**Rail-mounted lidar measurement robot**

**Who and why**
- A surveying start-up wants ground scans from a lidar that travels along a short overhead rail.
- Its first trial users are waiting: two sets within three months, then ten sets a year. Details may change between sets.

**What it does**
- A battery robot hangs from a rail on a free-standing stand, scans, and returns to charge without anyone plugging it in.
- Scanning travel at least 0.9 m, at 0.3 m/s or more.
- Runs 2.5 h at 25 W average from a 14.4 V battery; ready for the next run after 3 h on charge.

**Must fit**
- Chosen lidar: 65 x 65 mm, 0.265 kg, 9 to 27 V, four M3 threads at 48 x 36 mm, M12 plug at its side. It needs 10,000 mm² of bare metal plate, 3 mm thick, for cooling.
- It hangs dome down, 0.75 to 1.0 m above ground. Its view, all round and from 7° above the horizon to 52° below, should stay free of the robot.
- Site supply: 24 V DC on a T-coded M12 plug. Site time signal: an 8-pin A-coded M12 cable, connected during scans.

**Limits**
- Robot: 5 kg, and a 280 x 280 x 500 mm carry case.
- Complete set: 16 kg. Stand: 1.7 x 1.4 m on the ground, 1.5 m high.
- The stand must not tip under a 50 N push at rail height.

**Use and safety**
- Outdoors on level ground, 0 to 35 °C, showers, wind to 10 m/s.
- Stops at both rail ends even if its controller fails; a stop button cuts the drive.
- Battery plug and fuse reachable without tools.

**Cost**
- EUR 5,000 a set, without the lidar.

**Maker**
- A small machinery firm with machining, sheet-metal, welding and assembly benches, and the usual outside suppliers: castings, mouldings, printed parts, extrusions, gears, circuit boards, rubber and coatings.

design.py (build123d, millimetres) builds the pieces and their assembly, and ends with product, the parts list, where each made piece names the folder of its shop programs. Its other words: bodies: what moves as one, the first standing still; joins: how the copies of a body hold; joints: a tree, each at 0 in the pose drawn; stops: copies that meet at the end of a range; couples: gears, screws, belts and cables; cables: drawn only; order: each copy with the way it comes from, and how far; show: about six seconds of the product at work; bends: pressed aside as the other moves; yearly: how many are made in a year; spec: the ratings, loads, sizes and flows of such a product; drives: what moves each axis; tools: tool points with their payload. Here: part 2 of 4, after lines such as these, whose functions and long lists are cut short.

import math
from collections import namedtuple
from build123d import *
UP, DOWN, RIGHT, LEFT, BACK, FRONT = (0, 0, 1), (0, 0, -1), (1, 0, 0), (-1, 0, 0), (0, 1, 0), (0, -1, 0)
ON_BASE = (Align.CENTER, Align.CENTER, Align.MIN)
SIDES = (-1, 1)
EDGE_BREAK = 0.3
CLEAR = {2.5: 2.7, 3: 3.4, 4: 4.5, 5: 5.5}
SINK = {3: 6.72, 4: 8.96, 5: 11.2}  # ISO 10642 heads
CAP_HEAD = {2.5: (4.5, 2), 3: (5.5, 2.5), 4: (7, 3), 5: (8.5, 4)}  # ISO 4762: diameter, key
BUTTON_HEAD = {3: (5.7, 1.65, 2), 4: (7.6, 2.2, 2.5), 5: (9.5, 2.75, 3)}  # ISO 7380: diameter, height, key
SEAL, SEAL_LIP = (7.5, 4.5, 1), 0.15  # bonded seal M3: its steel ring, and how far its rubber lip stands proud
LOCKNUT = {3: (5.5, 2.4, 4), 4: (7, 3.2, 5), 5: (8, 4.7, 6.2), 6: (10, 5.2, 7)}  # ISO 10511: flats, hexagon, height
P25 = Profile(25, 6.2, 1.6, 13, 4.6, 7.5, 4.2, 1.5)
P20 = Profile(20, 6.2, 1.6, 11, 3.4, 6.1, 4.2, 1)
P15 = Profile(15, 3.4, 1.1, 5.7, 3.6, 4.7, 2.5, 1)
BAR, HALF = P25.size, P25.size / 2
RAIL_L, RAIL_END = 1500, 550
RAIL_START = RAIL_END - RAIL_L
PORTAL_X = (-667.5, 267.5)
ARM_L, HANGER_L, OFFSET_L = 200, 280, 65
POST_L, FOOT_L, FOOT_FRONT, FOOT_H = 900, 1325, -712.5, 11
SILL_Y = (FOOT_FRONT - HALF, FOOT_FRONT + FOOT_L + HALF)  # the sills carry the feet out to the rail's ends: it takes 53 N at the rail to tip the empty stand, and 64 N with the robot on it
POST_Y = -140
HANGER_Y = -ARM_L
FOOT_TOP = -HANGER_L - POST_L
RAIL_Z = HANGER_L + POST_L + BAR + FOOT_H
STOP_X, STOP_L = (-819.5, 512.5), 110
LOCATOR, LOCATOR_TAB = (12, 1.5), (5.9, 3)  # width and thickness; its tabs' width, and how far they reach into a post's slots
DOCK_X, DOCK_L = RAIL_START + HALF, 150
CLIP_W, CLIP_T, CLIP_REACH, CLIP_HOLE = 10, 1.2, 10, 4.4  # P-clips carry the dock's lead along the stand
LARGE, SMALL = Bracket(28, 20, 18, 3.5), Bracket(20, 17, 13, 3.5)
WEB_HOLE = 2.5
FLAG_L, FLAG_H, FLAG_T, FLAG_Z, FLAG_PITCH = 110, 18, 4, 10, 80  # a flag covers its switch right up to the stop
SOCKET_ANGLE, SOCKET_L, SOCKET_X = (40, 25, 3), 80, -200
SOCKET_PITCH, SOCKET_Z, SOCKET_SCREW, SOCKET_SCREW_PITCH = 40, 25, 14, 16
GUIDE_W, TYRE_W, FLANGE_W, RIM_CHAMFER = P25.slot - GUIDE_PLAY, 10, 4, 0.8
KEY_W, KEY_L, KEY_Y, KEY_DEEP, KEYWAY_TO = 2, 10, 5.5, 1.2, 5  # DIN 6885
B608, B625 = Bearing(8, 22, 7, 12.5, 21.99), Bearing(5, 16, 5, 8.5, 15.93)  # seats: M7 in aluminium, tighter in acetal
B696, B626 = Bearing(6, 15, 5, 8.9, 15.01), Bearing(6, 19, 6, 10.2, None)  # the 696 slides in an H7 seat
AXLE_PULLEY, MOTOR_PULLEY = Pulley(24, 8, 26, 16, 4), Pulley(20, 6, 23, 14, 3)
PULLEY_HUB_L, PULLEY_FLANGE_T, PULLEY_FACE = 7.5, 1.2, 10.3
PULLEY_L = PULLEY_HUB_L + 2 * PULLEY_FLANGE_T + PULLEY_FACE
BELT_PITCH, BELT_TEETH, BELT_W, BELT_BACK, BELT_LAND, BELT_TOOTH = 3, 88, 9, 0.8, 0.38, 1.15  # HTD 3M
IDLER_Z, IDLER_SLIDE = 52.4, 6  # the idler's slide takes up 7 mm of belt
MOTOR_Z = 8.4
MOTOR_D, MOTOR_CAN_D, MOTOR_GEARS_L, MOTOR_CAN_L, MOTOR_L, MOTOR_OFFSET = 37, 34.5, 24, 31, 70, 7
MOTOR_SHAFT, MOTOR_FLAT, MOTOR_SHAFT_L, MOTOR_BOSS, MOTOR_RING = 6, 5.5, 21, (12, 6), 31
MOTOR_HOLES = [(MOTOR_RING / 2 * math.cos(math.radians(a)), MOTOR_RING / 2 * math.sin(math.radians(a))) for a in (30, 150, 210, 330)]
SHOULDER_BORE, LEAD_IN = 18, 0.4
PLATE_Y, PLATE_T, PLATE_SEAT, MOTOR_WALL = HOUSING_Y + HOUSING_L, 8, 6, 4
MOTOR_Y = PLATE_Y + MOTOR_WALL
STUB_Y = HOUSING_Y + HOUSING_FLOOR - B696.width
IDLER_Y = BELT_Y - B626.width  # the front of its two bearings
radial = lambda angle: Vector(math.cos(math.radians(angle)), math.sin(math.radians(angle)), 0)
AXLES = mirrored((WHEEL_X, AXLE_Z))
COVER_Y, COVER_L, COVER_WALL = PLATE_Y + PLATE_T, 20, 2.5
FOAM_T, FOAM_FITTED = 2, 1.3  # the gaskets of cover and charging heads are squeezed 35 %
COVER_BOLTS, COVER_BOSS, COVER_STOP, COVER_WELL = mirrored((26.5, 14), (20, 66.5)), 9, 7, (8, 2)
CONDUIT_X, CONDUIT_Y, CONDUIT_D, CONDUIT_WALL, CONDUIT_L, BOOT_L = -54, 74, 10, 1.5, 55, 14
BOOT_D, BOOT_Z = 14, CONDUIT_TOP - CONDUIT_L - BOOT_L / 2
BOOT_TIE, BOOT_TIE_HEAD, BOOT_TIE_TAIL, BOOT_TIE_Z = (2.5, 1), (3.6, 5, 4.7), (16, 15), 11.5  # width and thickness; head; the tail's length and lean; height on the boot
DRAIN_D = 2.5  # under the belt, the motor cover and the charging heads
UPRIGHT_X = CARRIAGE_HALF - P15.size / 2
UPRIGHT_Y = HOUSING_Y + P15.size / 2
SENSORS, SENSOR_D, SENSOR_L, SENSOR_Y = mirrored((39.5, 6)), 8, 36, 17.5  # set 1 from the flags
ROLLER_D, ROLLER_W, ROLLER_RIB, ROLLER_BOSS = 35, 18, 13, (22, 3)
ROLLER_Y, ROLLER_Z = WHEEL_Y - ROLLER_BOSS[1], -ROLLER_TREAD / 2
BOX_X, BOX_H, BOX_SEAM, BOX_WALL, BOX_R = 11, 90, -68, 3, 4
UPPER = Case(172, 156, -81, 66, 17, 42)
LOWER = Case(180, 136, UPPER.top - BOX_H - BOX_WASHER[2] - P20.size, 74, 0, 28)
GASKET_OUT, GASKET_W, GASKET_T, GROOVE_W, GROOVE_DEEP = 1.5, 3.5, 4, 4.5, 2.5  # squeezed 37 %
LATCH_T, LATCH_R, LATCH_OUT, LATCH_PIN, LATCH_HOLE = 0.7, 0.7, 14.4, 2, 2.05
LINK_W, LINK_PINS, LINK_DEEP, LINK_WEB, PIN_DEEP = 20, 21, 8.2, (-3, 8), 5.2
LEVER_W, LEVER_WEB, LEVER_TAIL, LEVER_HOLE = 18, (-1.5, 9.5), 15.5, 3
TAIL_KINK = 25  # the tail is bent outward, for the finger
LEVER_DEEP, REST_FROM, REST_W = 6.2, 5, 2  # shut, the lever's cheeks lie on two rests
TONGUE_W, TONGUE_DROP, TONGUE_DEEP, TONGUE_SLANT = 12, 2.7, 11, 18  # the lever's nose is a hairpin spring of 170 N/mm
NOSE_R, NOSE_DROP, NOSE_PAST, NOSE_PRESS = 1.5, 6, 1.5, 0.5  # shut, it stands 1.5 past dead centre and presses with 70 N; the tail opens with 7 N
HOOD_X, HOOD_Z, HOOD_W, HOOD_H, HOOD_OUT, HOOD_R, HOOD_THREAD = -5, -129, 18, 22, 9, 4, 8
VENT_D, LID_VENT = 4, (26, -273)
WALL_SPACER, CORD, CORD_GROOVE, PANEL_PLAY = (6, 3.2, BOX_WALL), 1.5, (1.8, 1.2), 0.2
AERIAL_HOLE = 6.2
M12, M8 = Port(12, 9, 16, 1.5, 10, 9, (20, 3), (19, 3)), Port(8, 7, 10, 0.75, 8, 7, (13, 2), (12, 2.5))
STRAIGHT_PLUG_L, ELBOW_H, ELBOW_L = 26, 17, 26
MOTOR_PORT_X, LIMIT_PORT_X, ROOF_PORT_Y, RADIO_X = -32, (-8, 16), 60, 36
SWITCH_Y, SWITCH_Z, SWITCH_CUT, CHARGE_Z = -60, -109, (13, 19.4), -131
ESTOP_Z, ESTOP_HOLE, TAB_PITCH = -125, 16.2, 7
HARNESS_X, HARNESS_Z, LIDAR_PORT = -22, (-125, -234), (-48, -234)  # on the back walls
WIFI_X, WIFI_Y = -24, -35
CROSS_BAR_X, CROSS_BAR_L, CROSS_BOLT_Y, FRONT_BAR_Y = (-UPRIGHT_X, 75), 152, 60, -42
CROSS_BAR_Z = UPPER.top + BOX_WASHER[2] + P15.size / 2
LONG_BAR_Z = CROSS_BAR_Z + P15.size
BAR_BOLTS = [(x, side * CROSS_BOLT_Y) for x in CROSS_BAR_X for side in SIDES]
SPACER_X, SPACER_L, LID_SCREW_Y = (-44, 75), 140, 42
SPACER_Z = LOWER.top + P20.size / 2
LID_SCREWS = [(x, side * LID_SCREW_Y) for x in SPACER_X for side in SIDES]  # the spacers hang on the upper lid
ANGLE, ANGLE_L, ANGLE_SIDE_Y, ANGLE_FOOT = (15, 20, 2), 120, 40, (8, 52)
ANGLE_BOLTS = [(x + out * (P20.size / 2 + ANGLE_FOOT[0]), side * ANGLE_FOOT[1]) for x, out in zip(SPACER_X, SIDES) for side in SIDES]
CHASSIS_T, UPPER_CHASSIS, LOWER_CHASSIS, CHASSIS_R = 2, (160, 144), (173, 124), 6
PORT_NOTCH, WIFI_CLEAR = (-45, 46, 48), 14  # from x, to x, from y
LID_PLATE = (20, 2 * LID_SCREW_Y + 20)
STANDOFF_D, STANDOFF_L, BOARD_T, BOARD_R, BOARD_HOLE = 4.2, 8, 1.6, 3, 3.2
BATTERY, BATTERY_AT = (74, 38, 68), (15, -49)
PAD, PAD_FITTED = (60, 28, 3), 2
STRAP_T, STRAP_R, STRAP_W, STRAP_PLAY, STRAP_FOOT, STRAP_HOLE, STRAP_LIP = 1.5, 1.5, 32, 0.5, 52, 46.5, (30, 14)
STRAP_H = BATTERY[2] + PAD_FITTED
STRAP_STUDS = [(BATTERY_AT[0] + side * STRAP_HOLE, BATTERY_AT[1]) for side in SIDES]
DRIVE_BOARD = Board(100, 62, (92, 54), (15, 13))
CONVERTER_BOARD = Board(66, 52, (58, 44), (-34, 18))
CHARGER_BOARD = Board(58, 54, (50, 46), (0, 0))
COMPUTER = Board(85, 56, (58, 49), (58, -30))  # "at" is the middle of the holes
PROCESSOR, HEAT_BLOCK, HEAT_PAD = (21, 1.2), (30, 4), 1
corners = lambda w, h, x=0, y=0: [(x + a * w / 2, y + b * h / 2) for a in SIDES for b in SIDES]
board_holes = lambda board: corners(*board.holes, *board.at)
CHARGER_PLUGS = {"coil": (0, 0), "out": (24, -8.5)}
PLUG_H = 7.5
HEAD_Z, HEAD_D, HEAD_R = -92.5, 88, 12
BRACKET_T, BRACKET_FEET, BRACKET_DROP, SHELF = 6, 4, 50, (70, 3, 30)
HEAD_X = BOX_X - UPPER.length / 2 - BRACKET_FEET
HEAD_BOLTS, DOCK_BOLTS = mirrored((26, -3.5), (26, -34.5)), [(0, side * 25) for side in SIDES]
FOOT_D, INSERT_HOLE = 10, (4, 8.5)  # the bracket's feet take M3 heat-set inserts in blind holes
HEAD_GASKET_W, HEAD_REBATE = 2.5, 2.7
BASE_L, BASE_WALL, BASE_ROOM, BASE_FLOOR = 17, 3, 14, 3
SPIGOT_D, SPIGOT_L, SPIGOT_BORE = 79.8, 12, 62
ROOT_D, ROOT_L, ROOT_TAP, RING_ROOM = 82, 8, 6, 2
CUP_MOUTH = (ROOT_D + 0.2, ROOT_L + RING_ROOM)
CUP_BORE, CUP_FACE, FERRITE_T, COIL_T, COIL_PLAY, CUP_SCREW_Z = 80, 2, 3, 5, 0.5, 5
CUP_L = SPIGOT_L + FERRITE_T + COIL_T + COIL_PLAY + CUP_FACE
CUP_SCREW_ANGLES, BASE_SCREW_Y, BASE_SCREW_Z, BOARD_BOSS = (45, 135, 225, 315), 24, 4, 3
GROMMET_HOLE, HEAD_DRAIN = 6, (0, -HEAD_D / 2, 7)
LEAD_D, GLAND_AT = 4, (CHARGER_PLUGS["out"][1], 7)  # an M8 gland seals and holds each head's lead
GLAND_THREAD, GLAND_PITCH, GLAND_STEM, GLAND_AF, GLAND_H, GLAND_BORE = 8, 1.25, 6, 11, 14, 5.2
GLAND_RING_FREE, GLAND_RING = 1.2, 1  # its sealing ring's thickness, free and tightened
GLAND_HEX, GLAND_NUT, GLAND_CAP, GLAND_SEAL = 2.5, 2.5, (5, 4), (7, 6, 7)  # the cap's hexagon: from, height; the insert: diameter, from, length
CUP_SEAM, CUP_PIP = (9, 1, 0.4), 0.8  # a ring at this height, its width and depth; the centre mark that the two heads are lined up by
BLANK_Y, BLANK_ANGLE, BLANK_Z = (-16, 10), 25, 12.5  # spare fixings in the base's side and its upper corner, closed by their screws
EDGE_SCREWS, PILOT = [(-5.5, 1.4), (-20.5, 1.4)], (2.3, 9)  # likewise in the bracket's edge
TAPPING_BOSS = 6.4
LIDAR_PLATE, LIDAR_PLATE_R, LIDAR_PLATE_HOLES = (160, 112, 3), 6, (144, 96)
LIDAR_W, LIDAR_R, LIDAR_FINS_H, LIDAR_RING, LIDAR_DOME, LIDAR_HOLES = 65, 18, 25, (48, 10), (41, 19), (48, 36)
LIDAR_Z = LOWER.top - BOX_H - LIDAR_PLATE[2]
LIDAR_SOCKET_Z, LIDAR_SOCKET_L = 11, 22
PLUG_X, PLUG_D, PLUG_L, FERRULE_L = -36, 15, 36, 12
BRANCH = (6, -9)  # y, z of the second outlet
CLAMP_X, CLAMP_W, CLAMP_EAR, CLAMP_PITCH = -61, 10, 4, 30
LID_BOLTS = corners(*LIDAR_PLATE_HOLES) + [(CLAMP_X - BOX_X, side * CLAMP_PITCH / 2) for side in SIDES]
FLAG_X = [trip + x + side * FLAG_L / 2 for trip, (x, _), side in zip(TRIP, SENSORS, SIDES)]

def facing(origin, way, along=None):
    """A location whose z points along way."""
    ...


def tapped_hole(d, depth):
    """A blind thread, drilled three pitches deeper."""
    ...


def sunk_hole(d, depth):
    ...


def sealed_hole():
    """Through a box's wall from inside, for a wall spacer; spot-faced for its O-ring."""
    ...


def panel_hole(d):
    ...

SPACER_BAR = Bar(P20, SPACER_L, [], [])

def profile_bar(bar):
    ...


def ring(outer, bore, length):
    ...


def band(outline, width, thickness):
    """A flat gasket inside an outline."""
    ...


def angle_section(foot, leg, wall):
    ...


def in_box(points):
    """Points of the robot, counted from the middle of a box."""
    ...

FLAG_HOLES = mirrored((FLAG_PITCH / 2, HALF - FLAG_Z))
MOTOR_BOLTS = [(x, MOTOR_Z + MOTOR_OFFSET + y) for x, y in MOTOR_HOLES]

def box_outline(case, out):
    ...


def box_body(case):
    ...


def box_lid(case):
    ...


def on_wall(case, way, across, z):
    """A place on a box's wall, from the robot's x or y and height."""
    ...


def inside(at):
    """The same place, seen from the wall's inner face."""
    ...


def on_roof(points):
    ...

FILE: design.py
def make_upper_box():
    body = box_body(UPPER)
    with BuildPart() as box:
        add(body)
        with Locations(*map(inside, on_roof(BAR_BOLTS))):
            sealed_hole()
        with Locations(*[on_wall(UPPER, LEFT, y, HEAD_Z + z) for y, z in HEAD_BOLTS]):
            Hole(CLEAR[3] / 2, BOX_WALL)
        with Locations(*on_roof([(MOTOR_PORT_X, ROOF_PORT_Y)]), on_wall(UPPER, BACK, HARNESS_X, HARNESS_Z[0])):
            panel_hole(M12.shell)
        with Locations(*on_roof((x, ROOF_PORT_Y) for x in LIMIT_PORT_X), on_wall(UPPER, LEFT, SWITCH_Y, CHARGE_Z)):
            panel_hole(M8.shell)
        with Locations((RADIO_X - BOX_X, ROOF_PORT_Y)):
            Hole(AERIAL_HOLE / 2, BOX_WALL)
        with Locations(on_wall(UPPER, LEFT, SWITCH_Y, SWITCH_Z)):
            Box(SWITCH_CUT[1], SWITCH_CUT[0], 2 * BOX_WALL, mode=Mode.SUBTRACT)
        with Locations(on_wall(UPPER, BACK, BOX_X, ESTOP_Z)):
            Hole(ESTOP_HOLE / 2, BOX_WALL)
        with Locations(on_wall(UPPER, FRONT, HOOD_X, HOOD_Z)):
            panel_hole(HOOD_THREAD)
    return box.part


def make_upper_lid():
    body = box_lid(UPPER)
    with BuildPart() as lid:
        add(body)
        with Locations(*[(x, y, BOX_WALL - BOX_H) for x, y in in_box(LID_SCREWS)]):
            sealed_hole()
    return lid.part


def make_lower_box():
    body = box_body(LOWER)
    with BuildPart() as box:
        add(body)
        with Locations(*map(inside, on_roof(ANGLE_BOLTS))):
            sealed_hole()
        with Locations((WIFI_X - BOX_X, WIFI_Y)):
            Hole(AERIAL_HOLE / 2, BOX_WALL)
        with Locations(on_wall(LOWER, BACK, HARNESS_X, HARNESS_Z[1]), on_wall(LOWER, BACK, *LIDAR_PORT)):
            panel_hole(M12.shell)
    return box.part


def make_lower_lid():
    body = box_lid(LOWER)
    with BuildPart() as lid:
        add(body)
        with Locations(*[(x, y, -BOX_H) for x, y in LID_BOLTS]):
            Hole(CLEAR[3] / 2, BOX_WALL)
        with Locations(on_wall(LOWER, LEFT, *LID_VENT)):
            Hole(VENT_D / 2, BOX_WALL)
    return lid.part


def gasket(case):
    return band(box_outline(case, GASKET_OUT + GASKET_W / 2), GASKET_W, GASKET_T)


def make_upper_gasket():
    return gasket(UPPER)


def make_lower_gasket():
    return gasket(LOWER)


# The latch's two channels lie with their backs on z = 0; their cheeks are drawn as (length, depth) from the end of the bend
BEND_END = LATCH_R + LATCH_T


def link_cheek():
    with BuildSketch() as cheek:
        Polygon((LINK_WEB[0], BEND_END), (LINK_WEB[1], BEND_END), (LINK_WEB[1], LINK_DEEP), (LINK_WEB[0], LINK_DEEP), align=None)
        fillet(cheek.vertices().sort_by_distance((LINK_WEB[0], LINK_DEEP, 0))[0], 2)
        with Locations(((LINK_PINS + PIN_DEEP) / 2, PIN_DEEP)):
            SlotCenterToCenter(LINK_PINS - PIN_DEEP, 2 * (LINK_DEEP - PIN_DEEP))
    return cheek.sketch


def lever_cheek():
    eye = LINK_DEEP - PIN_DEEP
    with BuildSketch() as cheek:
        Polygon((LEVER_WEB[0], BEND_END), (LEVER_WEB[1], BEND_END), (LEVER_WEB[1], LEVER_DEEP), (LEVER_WEB[0], LEVER_DEEP), align=None)
        with Locations((0, PIN_DEEP)):
            Circle(eye)
    return cheek.sketch


def lever_tongue():
    """The web runs on, in under the pin and back out, and ends in the curled nose."""
    radius, back = NOSE_R - LATCH_T / 2, LATCH_T / 2
    curl = PIN_DEEP - NOSE_PAST - radius
    tip = -NOSE_DROP - radius * math.tan(math.radians(90 + TONGUE_SLANT) / 2)
    turn = tip + (TONGUE_DEEP - curl) * math.tan(math.radians(TONGUE_SLANT))
    with BuildSketch(Plane.YZ) as tongue:
        with BuildLine():
            FilletPolyline((0, back), (-TONGUE_DROP, back), (-TONGUE_DROP, TONGUE_DEEP), (turn, TONGUE_DEEP), (tip, curl), (LATCH_T - NOSE_DROP, curl), radius=radius)
        trace(line_width=LATCH_T)
    return tongue.sketch


def lever_tab():
    with BuildSketch() as tab:
        Rectangle(LEVER_W - 2 * BEND_END - 1, LEVER_TAIL - LEVER_WEB[1], align=(Align.CENTER, Align.MIN))
        fillet(tab.vertices().group_by(Axis.Y)[-1], 3)
        with Locations((0, LEVER_TAIL - LEVER_WEB[1] - LEVER_HOLE)):
            Circle(LEVER_HOLE / 2, mode=Mode.SUBTRACT)
    return tab.sketch


def channel(width, web, cheek, pins):
    with BuildPart() as part:
        with BuildSketch(Plane.XZ.offset(-web[1])):
            RectangleRounded(width, 4 * BEND_END, BEND_END, align=(Align.CENTER, Align.MIN))
            with Locations((0, LATCH_T)):
                RectangleRounded(width - 2 * LATCH_T, 4 * BEND_END, LATCH_R, align=(Align.CENTER, Align.MIN), mode=Mode.SUBTRACT)
            Rectangle(width, BEND_END, align=(Align.CENTER, Align.MIN), mode=Mode.INTERSECT)
        extrude(amount=web[1] - web[0])
        for x in (-width / 2, width / 2 - LATCH_T):
            extrude(Plane.YZ.offset(x) * cheek, amount=LATCH_T, dir=RIGHT)
        with Locations(*[facing((0, y, PIN_DEEP), RIGHT) for y in pins]):
            Hole(LATCH_HOLE / 2, width)
    return part.part


def make_latch_link():
    return channel(LINK_W, LINK_WEB, link_cheek(), (0, LINK_PINS))


def make_latch_lever():
    body, tab, tongue = channel(LEVER_W, LEVER_WEB, lever_cheek(), (0,)), lever_tab(), lever_tongue()
    with BuildPart() as lever:
        add(body)
        extrude(Pos(0, LEVER_WEB[1], LATCH_T) * Rot(-TAIL_KINK, 0, 0) * tab, amount=-LATCH_T)
        extrude(tongue, amount=TONGUE_W / 2, dir=RIGHT, both=True)
    return lever.part


def make_spacer_bar():
    return profile_bar(SPACER_BAR)


def make_spacer_angle():
    with BuildPart() as angle:
        extrude(angle_section(*ANGLE), amount=ANGLE_L / 2, both=True)
        with Locations(*[facing((0, P20.size / 2, side * ANGLE_SIDE_Y), LEFT) for side in SIDES]):
            Hole(CLEAR[4] / 2, ANGLE[2])
        with Locations(facing((0, P20.size / 2, 0), LEFT)):  # a spare hole
            Hole(CLEAR[3] / 2, ANGLE[2])
        with Locations(*[facing((ANGLE_FOOT[0], 0, side * ANGLE_FOOT[1]), FRONT) for side in SIDES]):
            Hole(CLEAR[3] / 2, ANGLE[2])
    return angle.part


def make_lid_plate():
    """Spreads the lower box's weight on the upper lid's floor, and closes the O-rings' grooves."""
    with BuildPart() as plate:
        with BuildSketch():
            RectangleRounded(*LID_PLATE, CHASSIS_R)
            with GridLocations(0, 2 * LID_SCREW_Y, 1, 2):
                Circle(CLEAR[3] / 2, mode=Mode.SUBTRACT)
        extrude(amount=CHASSIS_T)
    return plate.part


def make_heat_block():
    side, thickness = HEAT_BLOCK
    with BuildPart() as block:
        Box(side, thickness, side)
    return block.part


# Holes of the chassis plates by diameter; press studs and standoffs go in reamed ones
UPPER_CHASSIS_HOLES = {CLEAR[3]: in_box(BAR_BOLTS)}
UPPER_CHASSIS_SEATS = {4: in_box(STRAP_STUDS), STANDOFF_D: in_box(board_holes(DRIVE_BOARD))}
LOWER_CHASSIS_HOLES = {CLEAR[3]: in_box(ANGLE_BOLTS), WIFI_CLEAR: in_box([(WIFI_X, WIFI_Y)])}
LOWER_CHASSIS_SEATS = {STANDOFF_D: in_box(board_holes(CONVERTER_BOARD) + board_holes(COMPUTER))}


def make_upper_chassis():
    x0, x1, y0 = PORT_NOTCH
    with BuildPart() as plate:
        with BuildSketch():
            RectangleRounded(*UPPER_CHASSIS, CHASSIS_R)
            with Locations(((x0 + x1) / 2 - BOX_X, y0)):
                RectangleRounded(x1 - x0, UPPER_CHASSIS[1], CHASSIS_R, align=(Align.CENTER, Align.MIN), mode=Mode.SUBTRACT)
            for d, places in (UPPER_CHASSIS_HOLES | UPPER_CHASSIS_SEATS).items():
                with Locations(*places):
                    Circle(d / 2, mode=Mode.SUBTRACT)
        extrude(amount=CHASSIS_T)
    return plate.part


def make_lower_chassis():
    with BuildPart() as plate:
        with BuildSketch():
            RectangleRounded(*LOWER_CHASSIS, CHASSIS_R)
            for d, places in (LOWER_CHASSIS_HOLES | LOWER_CHASSIS_SEATS).items():
                with Locations(*places):
                    Circle(d / 2, mode=Mode.SUBTRACT)
        extrude(amount=CHASSIS_T)
    return plate.part


STRAP_WALL = BATTERY[0] / 2 + STRAP_PLAY + STRAP_T / 2  # middle of the sheet
STRAP_SIDE = BATTERY[1] / 2 + STRAP_PLAY + STRAP_T / 2


def make_battery_strap():
    """A hat under the battery, with a lip at front and back; the battery stands on z = 0."""
    floor, foot, radius = -STRAP_T / 2, STRAP_H - STRAP_T / 2, STRAP_R + STRAP_T / 2
    with BuildPart() as strap:
        with BuildSketch(Plane.XZ):
            with BuildLine():
                FilletPolyline((-STRAP_FOOT, foot), (-STRAP_WALL, foot), (-STRAP_WALL, floor), (STRAP_WALL, floor), (STRAP_WALL, foot), (STRAP_FOOT, foot), radius=radius)
            trace(line_width=STRAP_T)
        extrude(amount=STRAP_W / 2, both=True)
        with BuildSketch(Plane.YZ):
            with BuildLine():
                FilletPolyline((-STRAP_SIDE, STRAP_LIP[1]), (-STRAP_SIDE, floor), (STRAP_SIDE, floor), (STRAP_SIDE, STRAP_LIP[1]), radius=radius)
            trace(line_width=STRAP_T)
        extrude(amount=STRAP_LIP[0] / 2, both=True)
        with Locations(*[(side * STRAP_HOLE, 0, STRAP_H) for side in SIDES]):
            Hole(CLEAR[4] / 2, STRAP_T)
    return strap.part


def make_battery_pad():
    with BuildPart() as pad:
        with BuildSketch():
            RectangleRounded(*PAD[:2], 3)
        extrude(amount=PAD[2])
    return pad.part


def bare_board(board):
    with BuildPart() as part:
        with BuildSketch():
            RectangleRounded(board.length, board.width, BOARD_R)
            with GridLocations(*board.holes, 2, 2):
                Circle(BOARD_HOLE / 2, mode=Mode.SUBTRACT)
        extrude(amount=BOARD_T)
    return part.part


def make_drive_board():
    return bare_board(DRIVE_BOARD)


def make_converter_board():
    return bare_board(CONVERTER_BOARD)


def make_charger_board():
    return bare_board(CHARGER_BOARD)


# ---------------------------------------------------------------- charging head and lidar mount

def make_head_bracket():
    """It has no hole through it: the robot's is screwed on by four of its feet, the dock's by the other two."""
    lug, rebate = HEAD_D / 2 - BASE_WALL - 0.2, head_outline(-1) - head_outline(HEAD_REBATE)
    with BuildPart() as bracket:
        with BuildSketch():
            with Locations((0, (HEAD_D / 2 - BRACKET_DROP) / 2)):
                RectangleRounded(HEAD_D, HEAD_D / 2 + BRACKET_DROP, 3)
        extrude(amount=BRACKET_T)
        extrude(Pos(0, 0, BRACKET_T) * rebate, amount=FOAM_FITTED, dir=DOWN, mode=Mode.SUBTRACT)
        with Locations((0, SHELF[1] / 2 - BRACKET_DROP)):  # a shelf guards the head from below
            Box(*SHELF, align=ON_BASE)
        with Locations(*[(x, y, -BRACKET_FEET) for x, y in HEAD_BOLTS + DOCK_BOLTS]):
            Cylinder(FOOT_D / 2, BRACKET_FEET, align=ON_BASE)
            Hole(INSERT_HOLE[0] / 2, INSERT_HOLE[1])
        with Locations(*[facing((HEAD_D / 2, y, z), RIGHT) for y, z in EDGE_SCREWS]):
            Cylinder(TAPPING_BOSS / 2, PILOT[1] + 2, align=(Align.CENTER, Align.CENTER, Align.MAX))
            Hole(PILOT[0] / 2, PILOT[1])
        with Locations(*[(x, y, BRACKET_T) for x, y in board_holes(CHARGER_BOARD)]):
            Cylinder(TAPPING_BOSS / 2, BOARD_BOSS, align=ON_BASE)
            with Locations((0, 0, BOARD_BOSS)):
                Hole(PILOT[0] / 2, 7.4)
        with Locations(*[(x, y, BRACKET_T) for x, y in corners(2 * lug - 8, 2 * BASE_SCREW_Y)]):  # lugs locate the base and take M3 inserts
            Box(8, 10, 2 * BASE_SCREW_Z, align=ON_BASE)
        chamfer(bracket.edges().filter_by(Axis.Y).filter_by(lambda e: abs(abs(e.center().X) - lug) < 0.01 and e.center().Z > BRACKET_T + 1), 0.6)
        with Locations(*[facing((x, y, BRACKET_T + BASE_SCREW_Z), RIGHT if x > 0 else LEFT) for x, y in corners(2 * lug, 2 * BASE_SCREW_Y)]):
            Hole(INSERT_HOLE[0] / 2, 6.5)
    return bracket.part


def head_outline(inset):
    with BuildSketch() as outline:
        RectangleRounded(HEAD_D - 2 * inset, HEAD_D - 2 * inset, HEAD_R - inset)
    return outline.sketch


def make_head_gasket():
    return band(head_outline(0), HEAD_GASKET_W, FOAM_T)


BASE_SCREWS = [((x, y, BASE_SCREW_Z), RIGHT if x > 0 else LEFT) for x, y in corners(HEAD_D, 2 * BASE_SCREW_Y)]
BLANKS = [*[((HEAD_D / 2, y, BLANK_Z), RIGHT) for y in BLANK_Y],
          (Vector(HEAD_D / 2 - HEAD_R, HEAD_D / 2 - HEAD_R, BLANK_Z) + radial(BLANK_ANGLE) * HEAD_R, tuple(radial(BLANK_ANGLE)))]
round_seat = lambda d, z: [(radial(a) * d / 2 + Vector(0, 0, z), tuple(radial(a))) for a in CUP_SCREW_ANGLES]


def make_head_base():
    outer, room = head_outline(0), head_outline(BASE_WALL)
    top = BASE_L + SPIGOT_L
    with BuildPart() as base:
        extrude(outer, amount=BASE_L, dir=UP)
        chamfer(base.edges().filter_by(Plane.XY), EDGE_BREAK)
        Cylinder(ROOT_D / 2, BASE_L + ROOT_L, align=ON_BASE)
        Cylinder(SPIGOT_D / 2, top, align=ON_BASE)
        chamfer(base.edges().group_by(Axis.Z)[-1], RIM_CHAMFER)
        extrude(room, amount=BASE_ROOM, dir=UP, mode=Mode.SUBTRACT)
        Hole(SPIGOT_BORE / 2, top - BASE_FLOOR)
        Hole(GROMMET_HOLE / 2, top)
        with Locations(*[facing(at, way) for at, way in BASE_SCREWS]):
            Hole(CLEAR[3] / 2, BASE_WALL)
        with Locations(facing((HEAD_D / 2, *GLAND_AT), RIGHT)):
            Hole((GLAND_THREAD + PANEL_PLAY) / 2, BASE_WALL)
        with Locations(*[facing(at, way) for at, way in BLANKS]):
            Hole(2.5 / 2, BASE_WALL + 1)
        with Locations(facing(HEAD_DRAIN, FRONT)):
            Hole(DRAIN_D / 2, BASE_WALL)
        with Locations(*[facing(at, way) for at, way in round_seat(ROOT_D, BASE_L + CUP_SCREW_Z)]):
            tapped_hole(3, ROOT_TAP)
    return base.part


def make_head_cup():
    with BuildPart() as cup:
        Cylinder(HEAD_D / 2, CUP_L, align=ON_BASE)
        chamfer(cup.edges().group_by(Axis.Z)[-1], RIM_CHAMFER)
        with Locations(facing((0, 0, 0), DOWN)):  # the O-ring is laid on the mouth's shoulder, past the screw holes
            CounterBoreHole(CUP_BORE / 2, CUP_MOUTH[0] / 2, CUP_MOUTH[1], CUP_L - CUP_FACE)
        chamfer(cup.edges().group_by(Axis.Z)[0].sort_by(SortBy.RADIUS)[0], LEAD_IN)
        with BuildSketch(Plane.XZ):
            with Locations((HEAD_D / 2, CUP_SEAM[0])):
                Rectangle(2 * CUP_SEAM[2], CUP_SEAM[1], align=(Align.CENTER, Align.MIN))
            Polygon((0, CUP_L), (0, CUP_L - CUP_PIP), (CUP_PIP, CUP_L), align=None)
        revolve(axis=Axis.Z, mode=Mode.SUBTRACT)
        with Locations(*[facing(at, way) for at, way in round_seat(HEAD_D, CUP_SCREW_Z)]):
            Hole(CLEAR[3] / 2, 6)
    return cup.part


def make_lidar_plate():
    with BuildPart() as plate:
        with BuildSketch():
            RectangleRounded(*LIDAR_PLATE[:2], LIDAR_PLATE_R)
            with Locations(*LID_BOLTS):
                Circle(CLEAR[3] / 2, mode=Mode.SUBTRACT)
        extrude(amount=LIDAR_PLATE[2])
        with Locations(*[(x, y, LIDAR_PLATE[2]) for x, y in corners(*LIDAR_HOLES)]):  # the lidar's own pattern
            sunk_hole(3, LIDAR_PLATE[2])
    return plate.part


def make_plug_clamp():
    """A ring round the plug; it keeps the hanging tether from bending the lidar's socket."""
    with BuildPart() as clamp:
        with BuildSketch(Plane.YZ):
            Rectangle(CLAMP_PITCH + CLAMP_W, CLAMP_EAR, align=(Align.CENTER, Align.MIN))
            Rectangle(PLUG_D + 5, LIDAR_SOCKET_Z, align=(Align.CENTER, Align.MIN))
            with Locations((0, LIDAR_SOCKET_Z)):
                Circle(PLUG_D / 2 + 2.5)
                Circle(PLUG_D / 2 + 0.15, mode=Mode.SUBTRACT)
        extrude(amount=CLAMP_W / 2, both=True)
        with GridLocations(0, CLAMP_PITCH, 1, 2):
            Hole(CLEAR[3] / 2, CLAMP_EAR)
    return clamp.part


# ---------------------------------------------------------------- bought fasteners

def hexagon(flats, z, height, mode=Mode.ADD):
    with BuildSketch(Plane.XY.offset(z)) as section:
        RegularPolygon(flats / 2, 6, major_radius=False)
    extrude(section.sketch, amount=height, dir=UP, mode=mode)


def shank(d, length):
    with Locations((0, 0, -length)):
        Cylinder(d / 2, length, align=ON_BASE)


def cap_screw(d, length):
    head, key = CAP_HEAD[d]
    with BuildPart() as screw:
        Cylinder(head / 2, d, align=ON_BASE)
        chamfer(screw.edges().group_by(Axis.Z)[-1], d / 12)
        shank(d, length)
        hexagon(key, 0.45 * d, d, Mode.SUBTRACT)
    return screw.part


def dome_head(head, height):
    with BuildSketch(Plane.XZ) as section:
        with BuildLine():
            Polyline((head / 4, height), (0, height), (0, 0), (head / 2, 0), (head / 2, 0.2 * height))
            RadiusArc((head / 2, 0.2 * height), (head / 4, height), -0.6 * head)
        make_face()
    revolve(section.sketch, axis=Axis.Z)


def button_screw(d, length):
    head, height, key = BUTTON_HEAD[d]
    with BuildPart() as screw:
        dome_head(head, height)
        shank(d, length)
        hexagon(key, 0.4 * height, d, Mode.SUBTRACT)
    return screw.part


def sunk_screw(d, length):
    cone = (SINK[d] - d) / 2
    with BuildPart() as screw:
        with Locations((0, 0, -cone)):
            Cone(d / 2, SINK[d] / 2, cone, align=ON_BASE)
        shank(d, length)
        hexagon(BUTTON_HEAD[d][2], -0.44 * d, d, Mode.SUBTRACT)
    return screw.part


def tapping_screw(d, length):
    with BuildPart() as screw:
        dome_head(1.9 * d, 0.83 * d)
        shank(d, length)
        with Locations((0, 0, 0.83 * d)):
            for turn in (0, 90):
                Box(0.9 * d, 0.2 * d, 0.8 * d, rotation=(0, 0, turn), mode=Mode.SUBTRACT)
    return screw.part


def hexagon_bolt(d, length):
    with BuildPart() as bolt:
        hexagon(LOCKNUT[d][0], 0, 2 * d / 3)
        shank(d, length)
    return bolt.part


def o_ring(d):
    with BuildPart() as part:
        Torus((d + CORD) / 2, CORD / 2)
    return part.part


def make_seal_lip():
    with BuildPart() as lip:
        with Locations((0, 0, -SEAL_LIP)):
            Cylinder(SEAL[1] / 2, SEAL[2] + 2 * SEAL_LIP, align=ON_BASE)
        Hole(3 / 2, 2 * SEAL[2])
    return lip.part


def set_screw(d, length):
    with BuildPart() as screw:
        shank(d, length)
        hexagon(d / 2, -1.5, d, Mode.SUBTRACT)
    return screw.part


def nut(d, flats, height):
    with BuildPart() as part:
        hexagon(flats, 0, height)
        Hole(d / 2, height)
    return part.part


def locknut(d):
    flats, body, height = LOCKNUT[d]
    with BuildPart() as part:
        Cylinder(0.47 * flats, height, align=ON_BASE)
        chamfer(part.edges().group_by(Axis.Z)[-1], d / 9)
        hexagon(flats, 0, body)
        Hole(d / 2, height)
    return part.part


def hammer_nut(d):
    """Drawn turned and tight; its shoulders lie on z = 0 and the slot runs along x."""
    with BuildPart() as part:
        with BuildSketch(Plane.YZ):
            Polygon((-4, -3.1), (4, -3.1), (5, -2.1), (5, 0), (-5, 0), (-5, -2.1), align=None)
        extrude(amount=2.9, both=True)
        for length, height, mode in ((10, -3.1, Mode.INTERSECT), (5.8, 1.3, Mode.ADD)):
            with BuildSketch() as plan:
                Rectangle(5.8, length)
                fillet([v for v in plan.vertices() if v.X * v.Y > 0], 2.6)  # so that it can turn one way
            extrude(amount=height, mode=mode)
        Hole(d / 2, 4)
    return part.part


def pin(d, length):
    with BuildPart() as part:
        Cylinder(d / 2, length, align=ON_BASE)
        chamfer(part.edges().filter_by(GeomType.CIRCLE), d / 10)
    return part.part


def insert(d, length):
    with BuildPart() as part:
        shank(INSERT_HOLE[0], length)
        Hole(d / 2, length)
    return part.part


def make_latch_rivet():
    with BuildPart() as rivet:
        dome_head(3.5, 1.2)
        mirror(about=Plane.XY.offset(-LINK_W / 2))
        shank(LATCH_PIN, LINK_W)
    return rivet.part


def make_key():
    with BuildPart() as key:
        with BuildSketch():
            SlotOverall(KEY_L, KEY_W)
        extrude(amount=KEY_W)
    return key.part

def corner_bracket(b):
    with BuildPart() as bracket:
        with BuildSketch(Plane.XZ):
            Polygon((0, 0), (b.leg, 0), (b.leg, b.wall), (b.wall, b.leg), (0, b.leg), align=None)
        extrude(amount=b.width / 2, both=True)
        with Locations((b.wall, 0, b.wall)):
            Box(b.leg, b.width - 4, b.leg, align=(Align.MIN, Align.CENTER, Align.MIN), mode=Mode.SUBTRACT)
        with Locations((b.hole, 0, 0), facing((0, 0, b.hole), LEFT)):
            Hole(CLEAR[5] / 2, b.wall)
        with Locations(facing((2 * b.wall, 0, 2 * b.wall), FRONT)):
            Hole(WEB_HOLE / 2, b.width)
    return bracket.part


def make_locating_plate():
    """It lies under the rail's lips, on z = 0; its tabs stand in the rail's slot and in two of the post's, which is so centred and can't turn."""
    (width, thickness), (tab, reach) = LOCATOR, LOCATOR_TAB
    with BuildPart() as plate:
        with BuildSketch():
            RectangleRounded(BAR, width, 2)
            Circle(CLEAR[5] / 2, mode=Mode.SUBTRACT)
        extrude(amount=-thickness)
        with GridLocations(BAR - thickness, 0, 2, 1):
            Box(thickness, tab, P25.lip + reach, align=ON_BASE)
        chamfer(plate.edges().filter_by(Axis.X).group_by(Axis.Z)[-1], LEAD_IN)
    return plate.part


LEAD_UP = CLIP_T + LEAD_D / 2  # a clipped lead's height over the profile


def make_lead_clip():
    """Drawn closed; the lead runs along x."""
    with BuildPart() as clip:
        with BuildSketch():
            Circle(CLIP_W / 2)
            Rectangle(CLIP_W, CLIP_REACH, align=(Align.CENTER, Align.MIN))
            Circle(CLIP_HOLE / 2, mode=Mode.SUBTRACT)
        extrude(amount=2 * CLIP_T)
        with Locations(facing((0, CLIP_REACH, LEAD_UP), RIGHT)):
            Cylinder(LEAD_UP, CLIP_W)
            Hole(LEAD_D / 2, CLIP_W)
    return clip.part


def make_arm_cap():
    with BuildPart() as cap:
        with BuildSketch():
            RectangleRounded(BAR, BAR, P25.corner)
        extrude(amount=2.5)
        chamfer(cap.edges().group_by(Axis.Z)[-1], 0.6)
        shank(P25.core + 0.1, 7)
        with Locations((0, 0, 2.5)):
            Hole(2.5, 0.4)
    return cap.part


def make_foot():
    with BuildPart() as foot:
        Cylinder(BAR / 2, FOOT_H, align=ON_BASE)
        fillet(foot.edges().group_by(Axis.Z)[-1], 2)
        shank(5, 6)
    return foot.part


# ---------------------------------------------------------------- bought drive parts

def bearing_inner(b):
    return ring(b.ring, b.bore, b.width)


def bearing_outer(b):
    return ring(b.outer, b.ring + 0.5, b.width)


pitch_radius = lambda p: p.teeth * BELT_PITCH / (2 * math.pi)


def pulley(p):
    tip = pitch_radius(p) - BELT_LAND
    with BuildPart() as part:
        Cylinder(p.hub / 2, PULLEY_HUB_L, align=ON_BASE)
        with Locations((0, 0, PULLEY_HUB_L), (0, 0, PULLEY_L - PULLEY_FLANGE_T)):
            Cylinder(p.flange / 2, PULLEY_FLANGE_T, align=ON_BASE)
        with BuildSketch(Plane.XY.offset(PULLEY_HUB_L + PULLEY_FLANGE_T)):
            Circle(tip)
            with PolarLocations(tip - 0.3, p.teeth):
                Circle(1, mode=Mode.SUBTRACT)
        extrude(amount=PULLEY_FACE)
        Hole(p.bore / 2, PULLEY_L)
        with Locations(*[facing((0, 0, PULLEY_HUB_L / 2), way) for way in (RIGHT, BACK)]):
            Cylinder(p.screw / 2, p.hub, align=ON_BASE, mode=Mode.SUBTRACT)
    return part.part


def make_belt():
    """One belt round the motor's pulley and both axles', with the idler on its back; that one's radius counts as negative."""
    left, right = [(Vector(at), pitch_radius(AXLE_PULLEY)) for at in AXLES]
    wheels = [(Vector(0, MOTOR_Z), pitch_radius(MOTOR_PULLEY)), right, (Vector(0, IDLER_Z), -B626.outer / 2 - BELT_BACK), left]
    pairs = list(zip(wheels, wheels[1:] + wheels[:1]))
    normals = [math.degrees(math.atan2((b - a).Y, (b - a).X) - math.acos((r - s) / (b - a).length)) for (a, r), (b, s) in pairs]

    def loop(out):
        with BuildLine() as line:
            for k, ((a, r), (b, s)) in enumerate(pairs):
                CenterArc(a, abs(r + out), normals[k - 1] + 180 * (r < 0), (normals[k] - normals[k - 1]) % 360 - 360 * (r < 0))
                Line(a + radial(normals[k]) * (r + out), b + radial(normals[k]) * (s + out))
        return line.wire()

    back, land, roots = loop(BELT_BACK), loop(-BELT_LAND), loop(-BELT_LAND - BELT_TOOTH + 0.85)
    with BuildPart() as belt:
        with BuildSketch():
            add(Face(back, [land]))
            with Locations(*[roots @ (k / BELT_TEETH) for k in range(BELT_TEETH)]):
                Circle(0.85)
        extrude(amount=BELT_W / 2, both=True)
    return belt.part


def make_gear_motor():
    with BuildPart() as motor:
        with Locations((0, -MOTOR_OFFSET)):
            shank(MOTOR_D, MOTOR_GEARS_L)
            shank(MOTOR_CAN_D, MOTOR_GEARS_L + MOTOR_CAN_L)
            with Locations(*MOTOR_HOLES):
                Hole(3 / 2, 4.5)
        Cylinder(MOTOR_BOSS[0] / 2 - 0.02, MOTOR_BOSS[1], align=ON_BASE)
        Hole(MOTOR_SHAFT / 2 + 0.03, 10)
    return motor.part


def make_motor_encoder():
    with BuildPart() as cap:
        with Locations((0, -MOTOR_OFFSET, -MOTOR_GEARS_L - MOTOR_CAN_L)):
            shank(MOTOR_CAN_D, MOTOR_L - MOTOR_GEARS_L - MOTOR_CAN_L)
        fillet(cap.edges().group_by(Axis.Z)[0], 2)
    return cap.part


def make_motor_shaft():
    with BuildPart() as shaft:
        with Locations((0, 0, MOTOR_SHAFT_L)):
            shank(MOTOR_SHAFT, MOTOR_SHAFT_L + 9.9)
        chamfer(shaft.edges().group_by(Axis.Z)[-1], LEAD_IN)
        with Locations((0, MOTOR_FLAT, MOTOR_SHAFT_L - 13)):
            Box(MOTOR_SHAFT, MOTOR_SHAFT, 13, align=ON_BASE, mode=Mode.SUBTRACT)
    return shaft.part


def make_conduit_boot():
    with BuildPart() as boot:
        Cylinder(BOOT_D / 2, BOOT_L, align=ON_BASE)
        with Locations((0, 0, BOOT_L / 2)):
            Cylinder(8, 3)
        chamfer(boot.edges().group_by(Axis.Z)[0], 2)
        Hole(2.6, BOOT_L)
        with Locations((0, 0, BOOT_L)):
            Hole(CONDUIT_D / 2 - 0.15, BOOT_L / 2)  # stretched on
    return boot.part


def make_boot_tie():
    (width, thickness), (tail, lean) = BOOT_TIE, BOOT_TIE_TAIL
    with BuildPart() as tie:
        Cylinder(BOOT_D / 2 + thickness, width)
        with Locations(((BOOT_D + BOOT_TIE_HEAD[0]) / 2, 0)):
            Box(*BOOT_TIE_HEAD)
            Box(thickness, width, tail, rotation=(0, lean, 0), align=ON_BASE)
        Hole(BOOT_D / 2 - 0.1, width)  # drawn tight
    return tie.part


# ---------------------------------------------------------------- bought electric parts

def make_limit_switch():
    with BuildPart() as switch:
        Cylinder(SENSOR_D / 2, SENSOR_L - 4, align=ON_BASE)
        Cylinder(3, SENSOR_L, align=ON_BASE)
    return switch.part


def box_socket(port):
    """Its flange, with an O-ring in its face, lies on the wall's inside."""
    with BuildPart() as socket:
        Cylinder(port.shell / 2, port.face, align=ON_BASE)
        shank(*port.flange)
        shank(port.thread, port.tail)
        with Locations((0, 0, port.face)):
            Hole(port.thread / 2, port.deep)
    return socket.part


def make_straight_plug():
    with BuildPart() as plug:
        shank(M8.thread, M8.deep - 1)
        Cylinder(4.8, 7, align=ON_BASE)
        Cone(4.6, 3, STRAIGHT_PLUG_L, align=ON_BASE)
    return plug.part


def make_angled_plug():
    with BuildPart() as plug:
        Cylinder(6.5, ELBOW_H + 6, align=ON_BASE)
        fillet(plug.edges().group_by(Axis.Z)[-1], 2)
        Cylinder(7.3, 9, align=ON_BASE)
        shank(M12.thread, M12.deep - 1)
        with Locations(facing((0, 0, ELBOW_H), RIGHT)):
            Cone(5.5, 4, ELBOW_L, align=ON_BASE)
    return plug.part


def make_vent_hood():
    """Keeps rain off the membrane in its stem; open at its foot."""
    with BuildPart() as hood:
        Box(HOOD_W, HOOD_H, HOOD_OUT - 2, align=ON_BASE)
        fillet(hood.edges() - hood.edges().group_by(Axis.Z)[0] - hood.edges().group_by(Axis.Y)[0], HOOD_R)
        with GridLocations(HOOD_W / 3, 0, 2, 1):
            Box(3, HOOD_H, HOOD_OUT, align=ON_BASE)
        chamfer(hood.faces().sort_by(Axis.Y)[-1].edges().filter_by(Axis.X).group_by(Axis.Z)[-1], 1.5)
        with Locations((0, -2, 1.5)):
            Box(8, HOOD_H, 3.5, align=ON_BASE, mode=Mode.SUBTRACT)
        shank(HOOD_THREAD, HOOD_THREAD)
        with Locations((0, 0, 1.5)):
            Cylinder(VENT_D / 2, HOOD_THREAD, align=(Align.CENTER, Align.CENTER, Align.MAX), mode=Mode.SUBTRACT)
    return hood.part


def make_main_switch():
    with BuildPart() as switch:
        Box(21, 15, 2, align=ON_BASE)
        with BuildSketch(Plane.XZ):  # the rocker
            Polygon((-8, 2), (8, 2), (8, 5), (0, 3), (-8, 2.5), align=None)
        extrude(amount=5, both=True)
        with Locations((0, 0, -12.5)):
            Box(19, 12.7, 12.5, align=ON_BASE)
        with BuildSketch(Plane.XZ):  # the barbs that snap in behind the wall
            Polygon((-10.2, -BOX_WALL), (-9.5, -9), (9.5, -9), (10.2, -BOX_WALL), align=None)
        extrude(amount=3, both=True)
        with Locations((0, 0, -20), (TAB_PITCH, 0, -20)):
            Box(0.8, 4.8, 7.5, align=ON_BASE)
    return switch.part


def make_stop_button():
    with BuildPart() as button:
        Cylinder(10, 5, align=ON_BASE)
        shank(16, 10)
        shank(14.5, 28)
        with Locations((0, 0, -34)):
            with GridLocations(0, TAB_PITCH, 1, 2):
                Box(2.8, 0.5, 6, align=ON_BASE)
    return button.part


def make_stop_head():
    with BuildPart() as head:
        with Locations((0, 0, 13)):
            Cylinder(15, 14, align=ON_BASE)
        fillet(head.edges().group_by(Axis.Z)[-1], 7)
        with Locations((0, 0, 13)):
            shank(13, 8)
    return head.part


def make_vent_plug():
    with BuildPart() as vent:
        dome_head(7, 2.5)
        shank(VENT_D, 6)
        with Locations((0, 0, -6)):
            Cone(VENT_D / 2 - 0.2, VENT_D / 2 + 0.3, 6 - BOX_WALL, align=ON_BASE)
        Hole(0.75, 6)
    return vent.part


def make_grommet():
    with BuildPart() as grommet:
        with Locations((0, 0, 0), (0, 0, -BASE_WALL - 1.5)):
            Cylinder(4.5, 1.5, align=ON_BASE)
        shank(GROMMET_HOLE, BASE_WALL)
        Hole(2.05, 5)
    return grommet.part


def make_cable_gland():
    """Body and domed cap, tightened; the wall's outside is z = 0."""
    seal_d, seal_from, seal_l = GLAND_SEAL
    with BuildPart() as gland:
        with Locations((0, 0, GLAND_RING)):
            Cylinder(GLAND_AF / 2 - 0.5, GLAND_H - GLAND_RING, align=ON_BASE)
            shank(GLAND_THREAD, GLAND_RING + GLAND_STEM)
        fillet(gland.edges().group_by(Axis.Z)[-1], 2)
        hexagon(GLAND_AF, GLAND_RING, GLAND_HEX)
        hexagon(GLAND_AF, *GLAND_CAP)
        Hole(GLAND_BORE / 2, GLAND_H)
        with Locations((0, 0, seal_from)):
            Cylinder(seal_d / 2, seal_l, align=ON_BASE, mode=Mode.SUBTRACT)
    return gland.part


def make_gland_seal():
    """The insert, as the cap has closed it onto the lead."""
    return ring(GLAND_SEAL[0], LEAD_D - 0.2, GLAND_SEAL[2])


def make_radio_aerial():
    with BuildPart() as aerial:
        Cylinder(2.25, 66, align=ON_BASE)
        Cylinder(3.75, 44, align=ON_BASE)
        hexagon(10, 0, 3)
        shank(6, 8)
    return aerial.part


def make_wifi_aerial():
    with BuildPart() as aerial:
        Cylinder(4, 14, align=ON_BASE)
        with Locations(facing((0, 0, 10), RIGHT)):
            Cylinder(3.7, 32, align=ON_BASE)
        fillet(aerial.edges().group_by(Axis.X)[-1], 2)
        hexagon(10, 0, 3)
        shank(6, 8)
    return aerial.part


def make_battery():
    with BuildPart() as battery:
        Box(*BATTERY, align=ON_BASE)
        fillet(battery.edges().filter_by(Axis.Z), 9)
        fillet(battery.edges().group_by(Axis.Z)[0] + battery.edges().group_by(Axis.Z)[-1], 2)
    return battery.part


def make_computer():
    with BuildPart() as board:
        with BuildSketch():
            with Locations((10, 0)):
                RectangleRounded(COMPUTER.length, COMPUTER.width, BOARD_R)
            with GridLocations(*COMPUTER.holes, 2, 2):
                Circle(CLEAR[2.5] / 2, mode=Mode.SUBTRACT)
        extrude(amount=BOARD_T)
        with Locations((0, COMPUTER.holes[1] / 2, BOARD_T)):  # pin header
            Box(50, 5, 8.5, align=ON_BASE)
    return board.part


def make_computer_ports():
    """The network and USB sockets."""
    with BuildPart() as ports:
        with Locations((44, 18, BOARD_T), (44, 0, BOARD_T), (44, -18, BOARD_T)):
            Box(21, 15, 14, align=ON_BASE)
    return ports.part


def square(side, thickness):
    with BuildPart() as part:
        Box(side, side, thickness, align=ON_BASE)
    return part.part


def make_coil():
    with BuildPart() as coil:
        with BuildSketch(Plane.XZ):  # five turns of litz wire, side by side
            with Locations((24.5, COIL_T / 2)):
                with GridLocations(4.6, 0, 5, 1):
                    RectangleRounded(COIL_T, COIL_T, 1.5)
        revolve(axis=Axis.Z)
    return coil.part


def make_transmitter():
    board = bare_board(CHARGER_BOARD)
    with BuildPart() as module:
        add(board)
        with Locations(*[(x, y, BOARD_T) for x, y in CHARGER_PLUGS.values()]):
            Box(6, 8, PLUG_H, align=ON_BASE)
        with Locations((0, 0, BOARD_T)):  # resonant capacitors and the bridge
            with GridLocations(0, 32, 1, 2):
                Box(34, 12, 6, align=ON_BASE)
    return module.part


def coupler(key):
    """A plug's thread at the back, a socket for the site's own lead at the front; the key's angle is its coding."""
    with BuildPart() as socket:
        hexagon(M12.nut[0], 0, 3)
        Cylinder(M12.thread / 2, 13, align=ON_BASE)
        shank(M12.shell, M12.face + 2)
        with Locations(facing((0, 0, -M12.face - 2), DOWN)):
            Hole(M12.thread / 2, M12.deep)
        with BuildSketch(Plane.XY.offset(13)):
            Circle(4.2)
            with PolarLocations(4.2, 1, key):
                Rectangle(2, 1.5, mode=Mode.SUBTRACT)
        extrude(amount=-7, mode=Mode.SUBTRACT)
    return socket.part


def make_cable_plug():
    with BuildPart() as plug:
        Cylinder(7.5, 14, align=ON_BASE)
        Cone(7, 4.5, 42, align=ON_BASE)
        Hole(6, 10)
    return plug.part


def make_lidar_body():
    with BuildPart() as body:
        with BuildSketch():
            RectangleRounded(LIDAR_W, LIDAR_W, LIDAR_R)
        extrude(amount=LIDAR_FINS_H)
        chamfer(body.edges().group_by(Axis.Z)[-1], 2)
        with BuildSketch(Plane.XY.offset(2)):  # cooling slots on the three sides without the socket
            with PolarLocations(LIDAR_W / 2 + 4, 33, start_angle=-144, angular_range=288, endpoint=True):
                Rectangle(16, 3.6)
            RectangleRounded(LIDAR_W - 8, LIDAR_W - 8, LIDAR_R - 4, mode=Mode.SUBTRACT)
        extrude(amount=LIDAR_FINS_H, mode=Mode.SUBTRACT)
        with Locations(facing((-LIDAR_W / 2, 0, LIDAR_SOCKET_Z), LEFT)):  # M12 x 1 connector
            Cylinder(6, LIDAR_SOCKET_L, align=ON_BASE)
        with GridLocations(*LIDAR_HOLES, 2, 2):
            Hole(3 / 2, 6)
        with Locations((0, 0, LIDAR_FINS_H)):  # the scanner's bearing
            Hole(4.03, 12)
    return body.part


def make_lidar_collar():
    with BuildPart() as collar:
        Cylinder(LIDAR_RING[0] / 2, LIDAR_RING[1], align=ON_BASE)
        chamfer(collar.edges().group_by(Axis.Z)[-1], 1.2)
        Hole(LIDAR_DOME[0] / 2 - 1.5, LIDAR_RING[1])
    return collar.part


def make_lidar_dome():
    radius, height = LIDAR_DOME[0] / 2, LIDAR_DOME[1]
    with BuildPart() as dome:
        with Locations((0, 0, height - radius)):
            Sphere(radius)
            Sphere(radius - 1.5, mode=Mode.SUBTRACT)
        split(bisect_by=Plane.XY)
    return dome.part


def make_lidar_scanner():
    with BuildPart() as scanner:
        Cylinder(11, 22, align=ON_BASE)
        split(bisect_by=Plane((0, 0, 13), z_dir=(1, 0, 1)), keep=Keep.BOTTOM)  # the mirror
        Cylinder(16, 2, align=ON_BASE)
        shank(8, 12.4)
    return scanner.part


def make_splitter_plug():
    with BuildPart() as plug:
        Cylinder(PLUG_D / 2, PLUG_L, align=ON_BASE)
        with BuildSketch(Plane.XY.offset(PLUG_L)):  # the moulded branch
            with Locations((BRANCH[1] / 2, BRANCH[0] / 2)):
                SlotCenterToCenter(math.hypot(*BRANCH), 9, rotation=math.degrees(math.atan2(*BRANCH)))
        extrude(amount=-5)
        Hole(6, 8)
    return plug.part


def metal_outlet(d, length):
    with BuildPart() as outlet:
        Cylinder(d / 2, length / 2, align=ON_BASE)
        Cylinder(d / 2 - 0.7, length, align=ON_BASE)
    return outlet.part


# ---------------------------------------------------------------- places

def place(x, y, z, way=UP, along=None):
    return facing((x, y, RAIL_Z + z), way, along)


def behind(x, y, z):
    """For symmetric plates that are built away from the viewer, with their y up."""
    return place(x, y, z, BACK, LEFT)


def in_slot(at, depth=0):
    """A hammer nut under the face that lies depth below this place."""
    return at * Pos(0, 0, -depth - P25.lip)


TOWARD = (RIGHT, LEFT)  # from each portal to the middle
AWAY = (LEFT, RIGHT)
LARGE_BRACKETS = [at for x, inward in zip(PORTAL_X, TOWARD) for at in (
    place(x, POST_Y - HALF, FOOT_TOP, UP, FRONT), place(x, POST_Y + HALF, FOOT_TOP, UP, BACK), place(x + inward[0] * HALF, POST_Y, FOOT_TOP, UP, inward),
    place(x, POST_Y - HALF, -HANGER_L, DOWN, FRONT), place(x - HALF, -HALF, HALF, FRONT, LEFT), place(x + HALF, -HALF, HALF, FRONT, RIGHT))]
SMALL_BRACKETS = [at for x in PORTAL_X for at in (place(x, HANGER_Y + HALF, BAR - HANGER_L, UP, BACK), place(x, POST_Y + HALF, -HANGER_L, DOWN, BACK))]
# Where a bracket's screw bears; the small bracket behind each post has one screw, and is a seat for the offset bar
BRACKET_SEATS = [at * seat for b, places in ((LARGE, LARGE_BRACKETS), (SMALL, SMALL_BRACKETS)) for k, at in enumerate(places)
                 for seat in (Pos(b.hole, 0, b.wall), facing((b.wall, 0, b.hole), RIGHT))[b is SMALL and k % 2:]]
FEET = [place(x, y, FOOT_TOP - BAR, DOWN) for x in (RAIL_START + BAR, RAIL_END - BAR) for y in SILL_Y]
STOP_POSTS = [place(x, 0, BAR, UP, way) for x, way in zip(STOP_X, TOWARD)]
LOCATORS = [in_slot(at) for at in (*STOP_POSTS, place(DOCK_X, 0, 0, DOWN))]
# The clips of the dock's lead, with x along their slots: on the dock's hanger, the rail's front, the left portal's outside, and the tie bar
PORTAL_FACE = PORTAL_X[0] - HALF
CLIPS = [place(DOCK_X, -HALF, 15 - DOCK_L, FRONT, UP), *[place(x, -HALF, HALF, FRONT, LEFT) for x in (-890, -770)],
         place(PORTAL_FACE, -ARM_L / 2 - HALF, HALF, LEFT, BACK), place(PORTAL_FACE, HANGER_Y, -HANGER_L / 2, LEFT, UP),
         *[place(PORTAL_FACE, POST_Y, FOOT_TOP + z, LEFT, UP) for z in (800, 450, 100)], *[place(x, POST_Y + HALF, FOOT_TOP - HALF, BACK, LEFT) for x in (-560, -340)]]
FLAGS = [behind(x, HALF, FLAG_Z) for x in FLAG_X]
FLAG_SEATS = [at * Pos(x, y, FLAG_T) for at in FLAGS for x, y in FLAG_HOLES]
SOCKET_Y = POST_Y + SOCKET_SCREW
SOCKET_SEATS = [place(SOCKET_X + side * SOCKET_SCREW_PITCH / 2, POST_Y, FOOT_TOP + SOCKET_ANGLE[2]) for side in SIDES]
SOCKETS = [place(SOCKET_X + side * SOCKET_PITCH / 2, SOCKET_Y, FOOT_TOP + SOCKET_Z, BACK) for side in SIDES]
HEADS = [place(HEAD_X, 0, HEAD_Z, LEFT, FRONT), place(DOCK_X + HALF + BRACKET_FEET, 0, HEAD_Z, RIGHT, BACK)]  # the robot's, the dock's
BASES = [at * Pos(0, 0, BRACKET_T) for at in HEADS]
BASE_SEATS = [at * facing(seat, way) for at in BASES for seat, way in BASE_SCREWS]
BLANK_SEATS = [at * facing(seat, way) for at in BASES for seat, way in BLANKS]
GLANDS = [at * facing((HEAD_D / 2, *GLAND_AT), RIGHT, BACK) for at in BASES]
CUP_SEATS = [at * facing(seat, way) for at in BASES for seat, way in round_seat(HEAD_D, BASE_L + CUP_SCREW_Z)]
FOOT_SEATS = [at * facing((x, y, -BRACKET_FEET), DOWN) for at, bolts in zip(HEADS, (HEAD_BOLTS, DOCK_BOLTS)) for x, y in bolts]
BOXES = {case: place(BOX_X, 0, case.top) for case in (UPPER, LOWER)}
LATCHES = [(BOX_X + side * case.latch, -case.width / 2, case.top) for case in BOXES for side in SIDES]
ANGLE_SEATS = [place(x + way[0] * (P20.size / 2 + ANGLE[2]), side * ANGLE_SIDE_Y, SPACER_Z, way, BACK) for x, way in zip(SPACER_X, AWAY) for side in SIDES]
SPACER_SEATS = [place(x, y, SPACER_Z + P20.size / 2, UP, BACK) for x, y in LID_SCREWS]
# Ports, on the walls' outside, with x the way that an angled plug points: motor, lidar, both ends of the harness; limit switches, charge lead
LARGE_PORTS = [place(MOTOR_PORT_X, ROOF_PORT_Y, UPPER.top, UP, BACK), BOXES[LOWER] * on_wall(LOWER, BACK, *LIDAR_PORT) * Rot(0, 0, -90),
               BOXES[UPPER] * on_wall(UPPER, BACK, HARNESS_X, HARNESS_Z[0]) * Rot(0, 0, -90), BOXES[LOWER] * on_wall(LOWER, BACK, HARNESS_X, HARNESS_Z[1])]
SMALL_PORTS = [*[place(x, ROOF_PORT_Y, UPPER.top) for x in LIMIT_PORT_X], BOXES[UPPER] * on_wall(UPPER, LEFT, SWITCH_Y, CHARGE_Z)]
raised = lambda height, seats: [at * Pos(0, 0, height) for at in seats]
LARGE_PLUGS, SMALL_PLUGS = raised(M12.face - BOX_WALL, LARGE_PORTS), raised(M8.face - BOX_WALL, SMALL_PORTS)
AERIALS = [place(RADIO_X, ROOF_PORT_Y, UPPER.top), place(WIFI_X, WIFI_Y, LOWER.top)]
ESTOP = BOXES[UPPER] * on_wall(UPPER, BACK, BOX_X, ESTOP_Z)
HOOD = BOXES[UPPER] * on_wall(UPPER, FRONT, HOOD_X, HOOD_Z) * Rot(0, 0, -90)
# Where a head or nut bears on a 15 profile, a wide washer bridges the slot
BAR_SEATS = [*[place(x + way[0] * P15.size / 2, FRONT_BAR_Y, CROSS_BAR_Z, way) for x, way in zip(CROSS_BAR_X, AWAY)], place(UPRIGHT_X, UPRIGHT_Y, LONG_BAR_Z - P15.size / 2, DOWN),
             place(CROSS_BAR_X[1], UPRIGHT_Y, LONG_BAR_Z + P15.size / 2), *[place(x, y, CROSS_BAR_Z + P15.size / 2) for x, y in BAR_BOLTS]]
MOTOR_SEATS = [place(x, PLATE_Y, z, FRONT) for x, z in MOTOR_BOLTS]
over = lambda washer, seats: raised(washer[2], seats)
roof = lambda case: case.top - BOX_WALL
ceiling = lambda case: roof(case) - CHASSIS_T
board_z = lambda case: roof(case) - STANDOFF_L - BOARD_T  # the side with the parts
BATTERY_Z = ceiling(UPPER) - STRAP_H
lid_floor = lambda case: case.top - BOX_H + BOX_WALL
# On the walls' inside, where a bolt that carries a box goes through: upper roof, upper lid, lower roof
WALL_SEATS = [*[place(x, y, roof(UPPER), DOWN) for x, y in BAR_BOLTS], *[place(x, y, lid_floor(UPPER)) for x, y in LID_SCREWS], *[place(x, y, roof(LOWER), DOWN) for x, y in ANGLE_BOLTS]]
# Bonded seals lie under those bolts, and under the charging head's, the lidar plate's and the motor cover's
SEAL_SEATS = [*raised(CHASSIS_T, WALL_SEATS), *raised(BOX_WALL, FOOT_SEATS[:4]), *[place(BOX_X + x, y, lid_floor(LOWER)) for x, y in LID_BOLTS],
              *[behind(x, COVER_Y + COVER_L - COVER_WELL[1], z) for x, z in COVER_BOLTS]]
SEALED = over(SEAL, SEAL_SEATS)
IDLER_ENDS = [place(0, IDLER_Y, IDLER_Z, FRONT), behind(0, COVER_Y, IDLER_Z)]
IDLER_BEARINGS = [behind(0, IDLER_Y + k * B626.width, IDLER_Z) for k in range(2)]
STUB_BEARING = behind(0, STUB_Y, MOTOR_Z)
HEAT_BLOCK_Z = ceiling(LOWER) - HEAT_BLOCK[1]
LIDAR = place(BOX_X, 0, LIDAR_Z, DOWN, RIGHT)
MOTOR = place(0, MOTOR_Y, MOTOR_Z, FRONT, LEFT)
ROLLER_BEARING_Y = (ROLLER_Y, ROLLER_Y + ROLLER_W - B625.width)
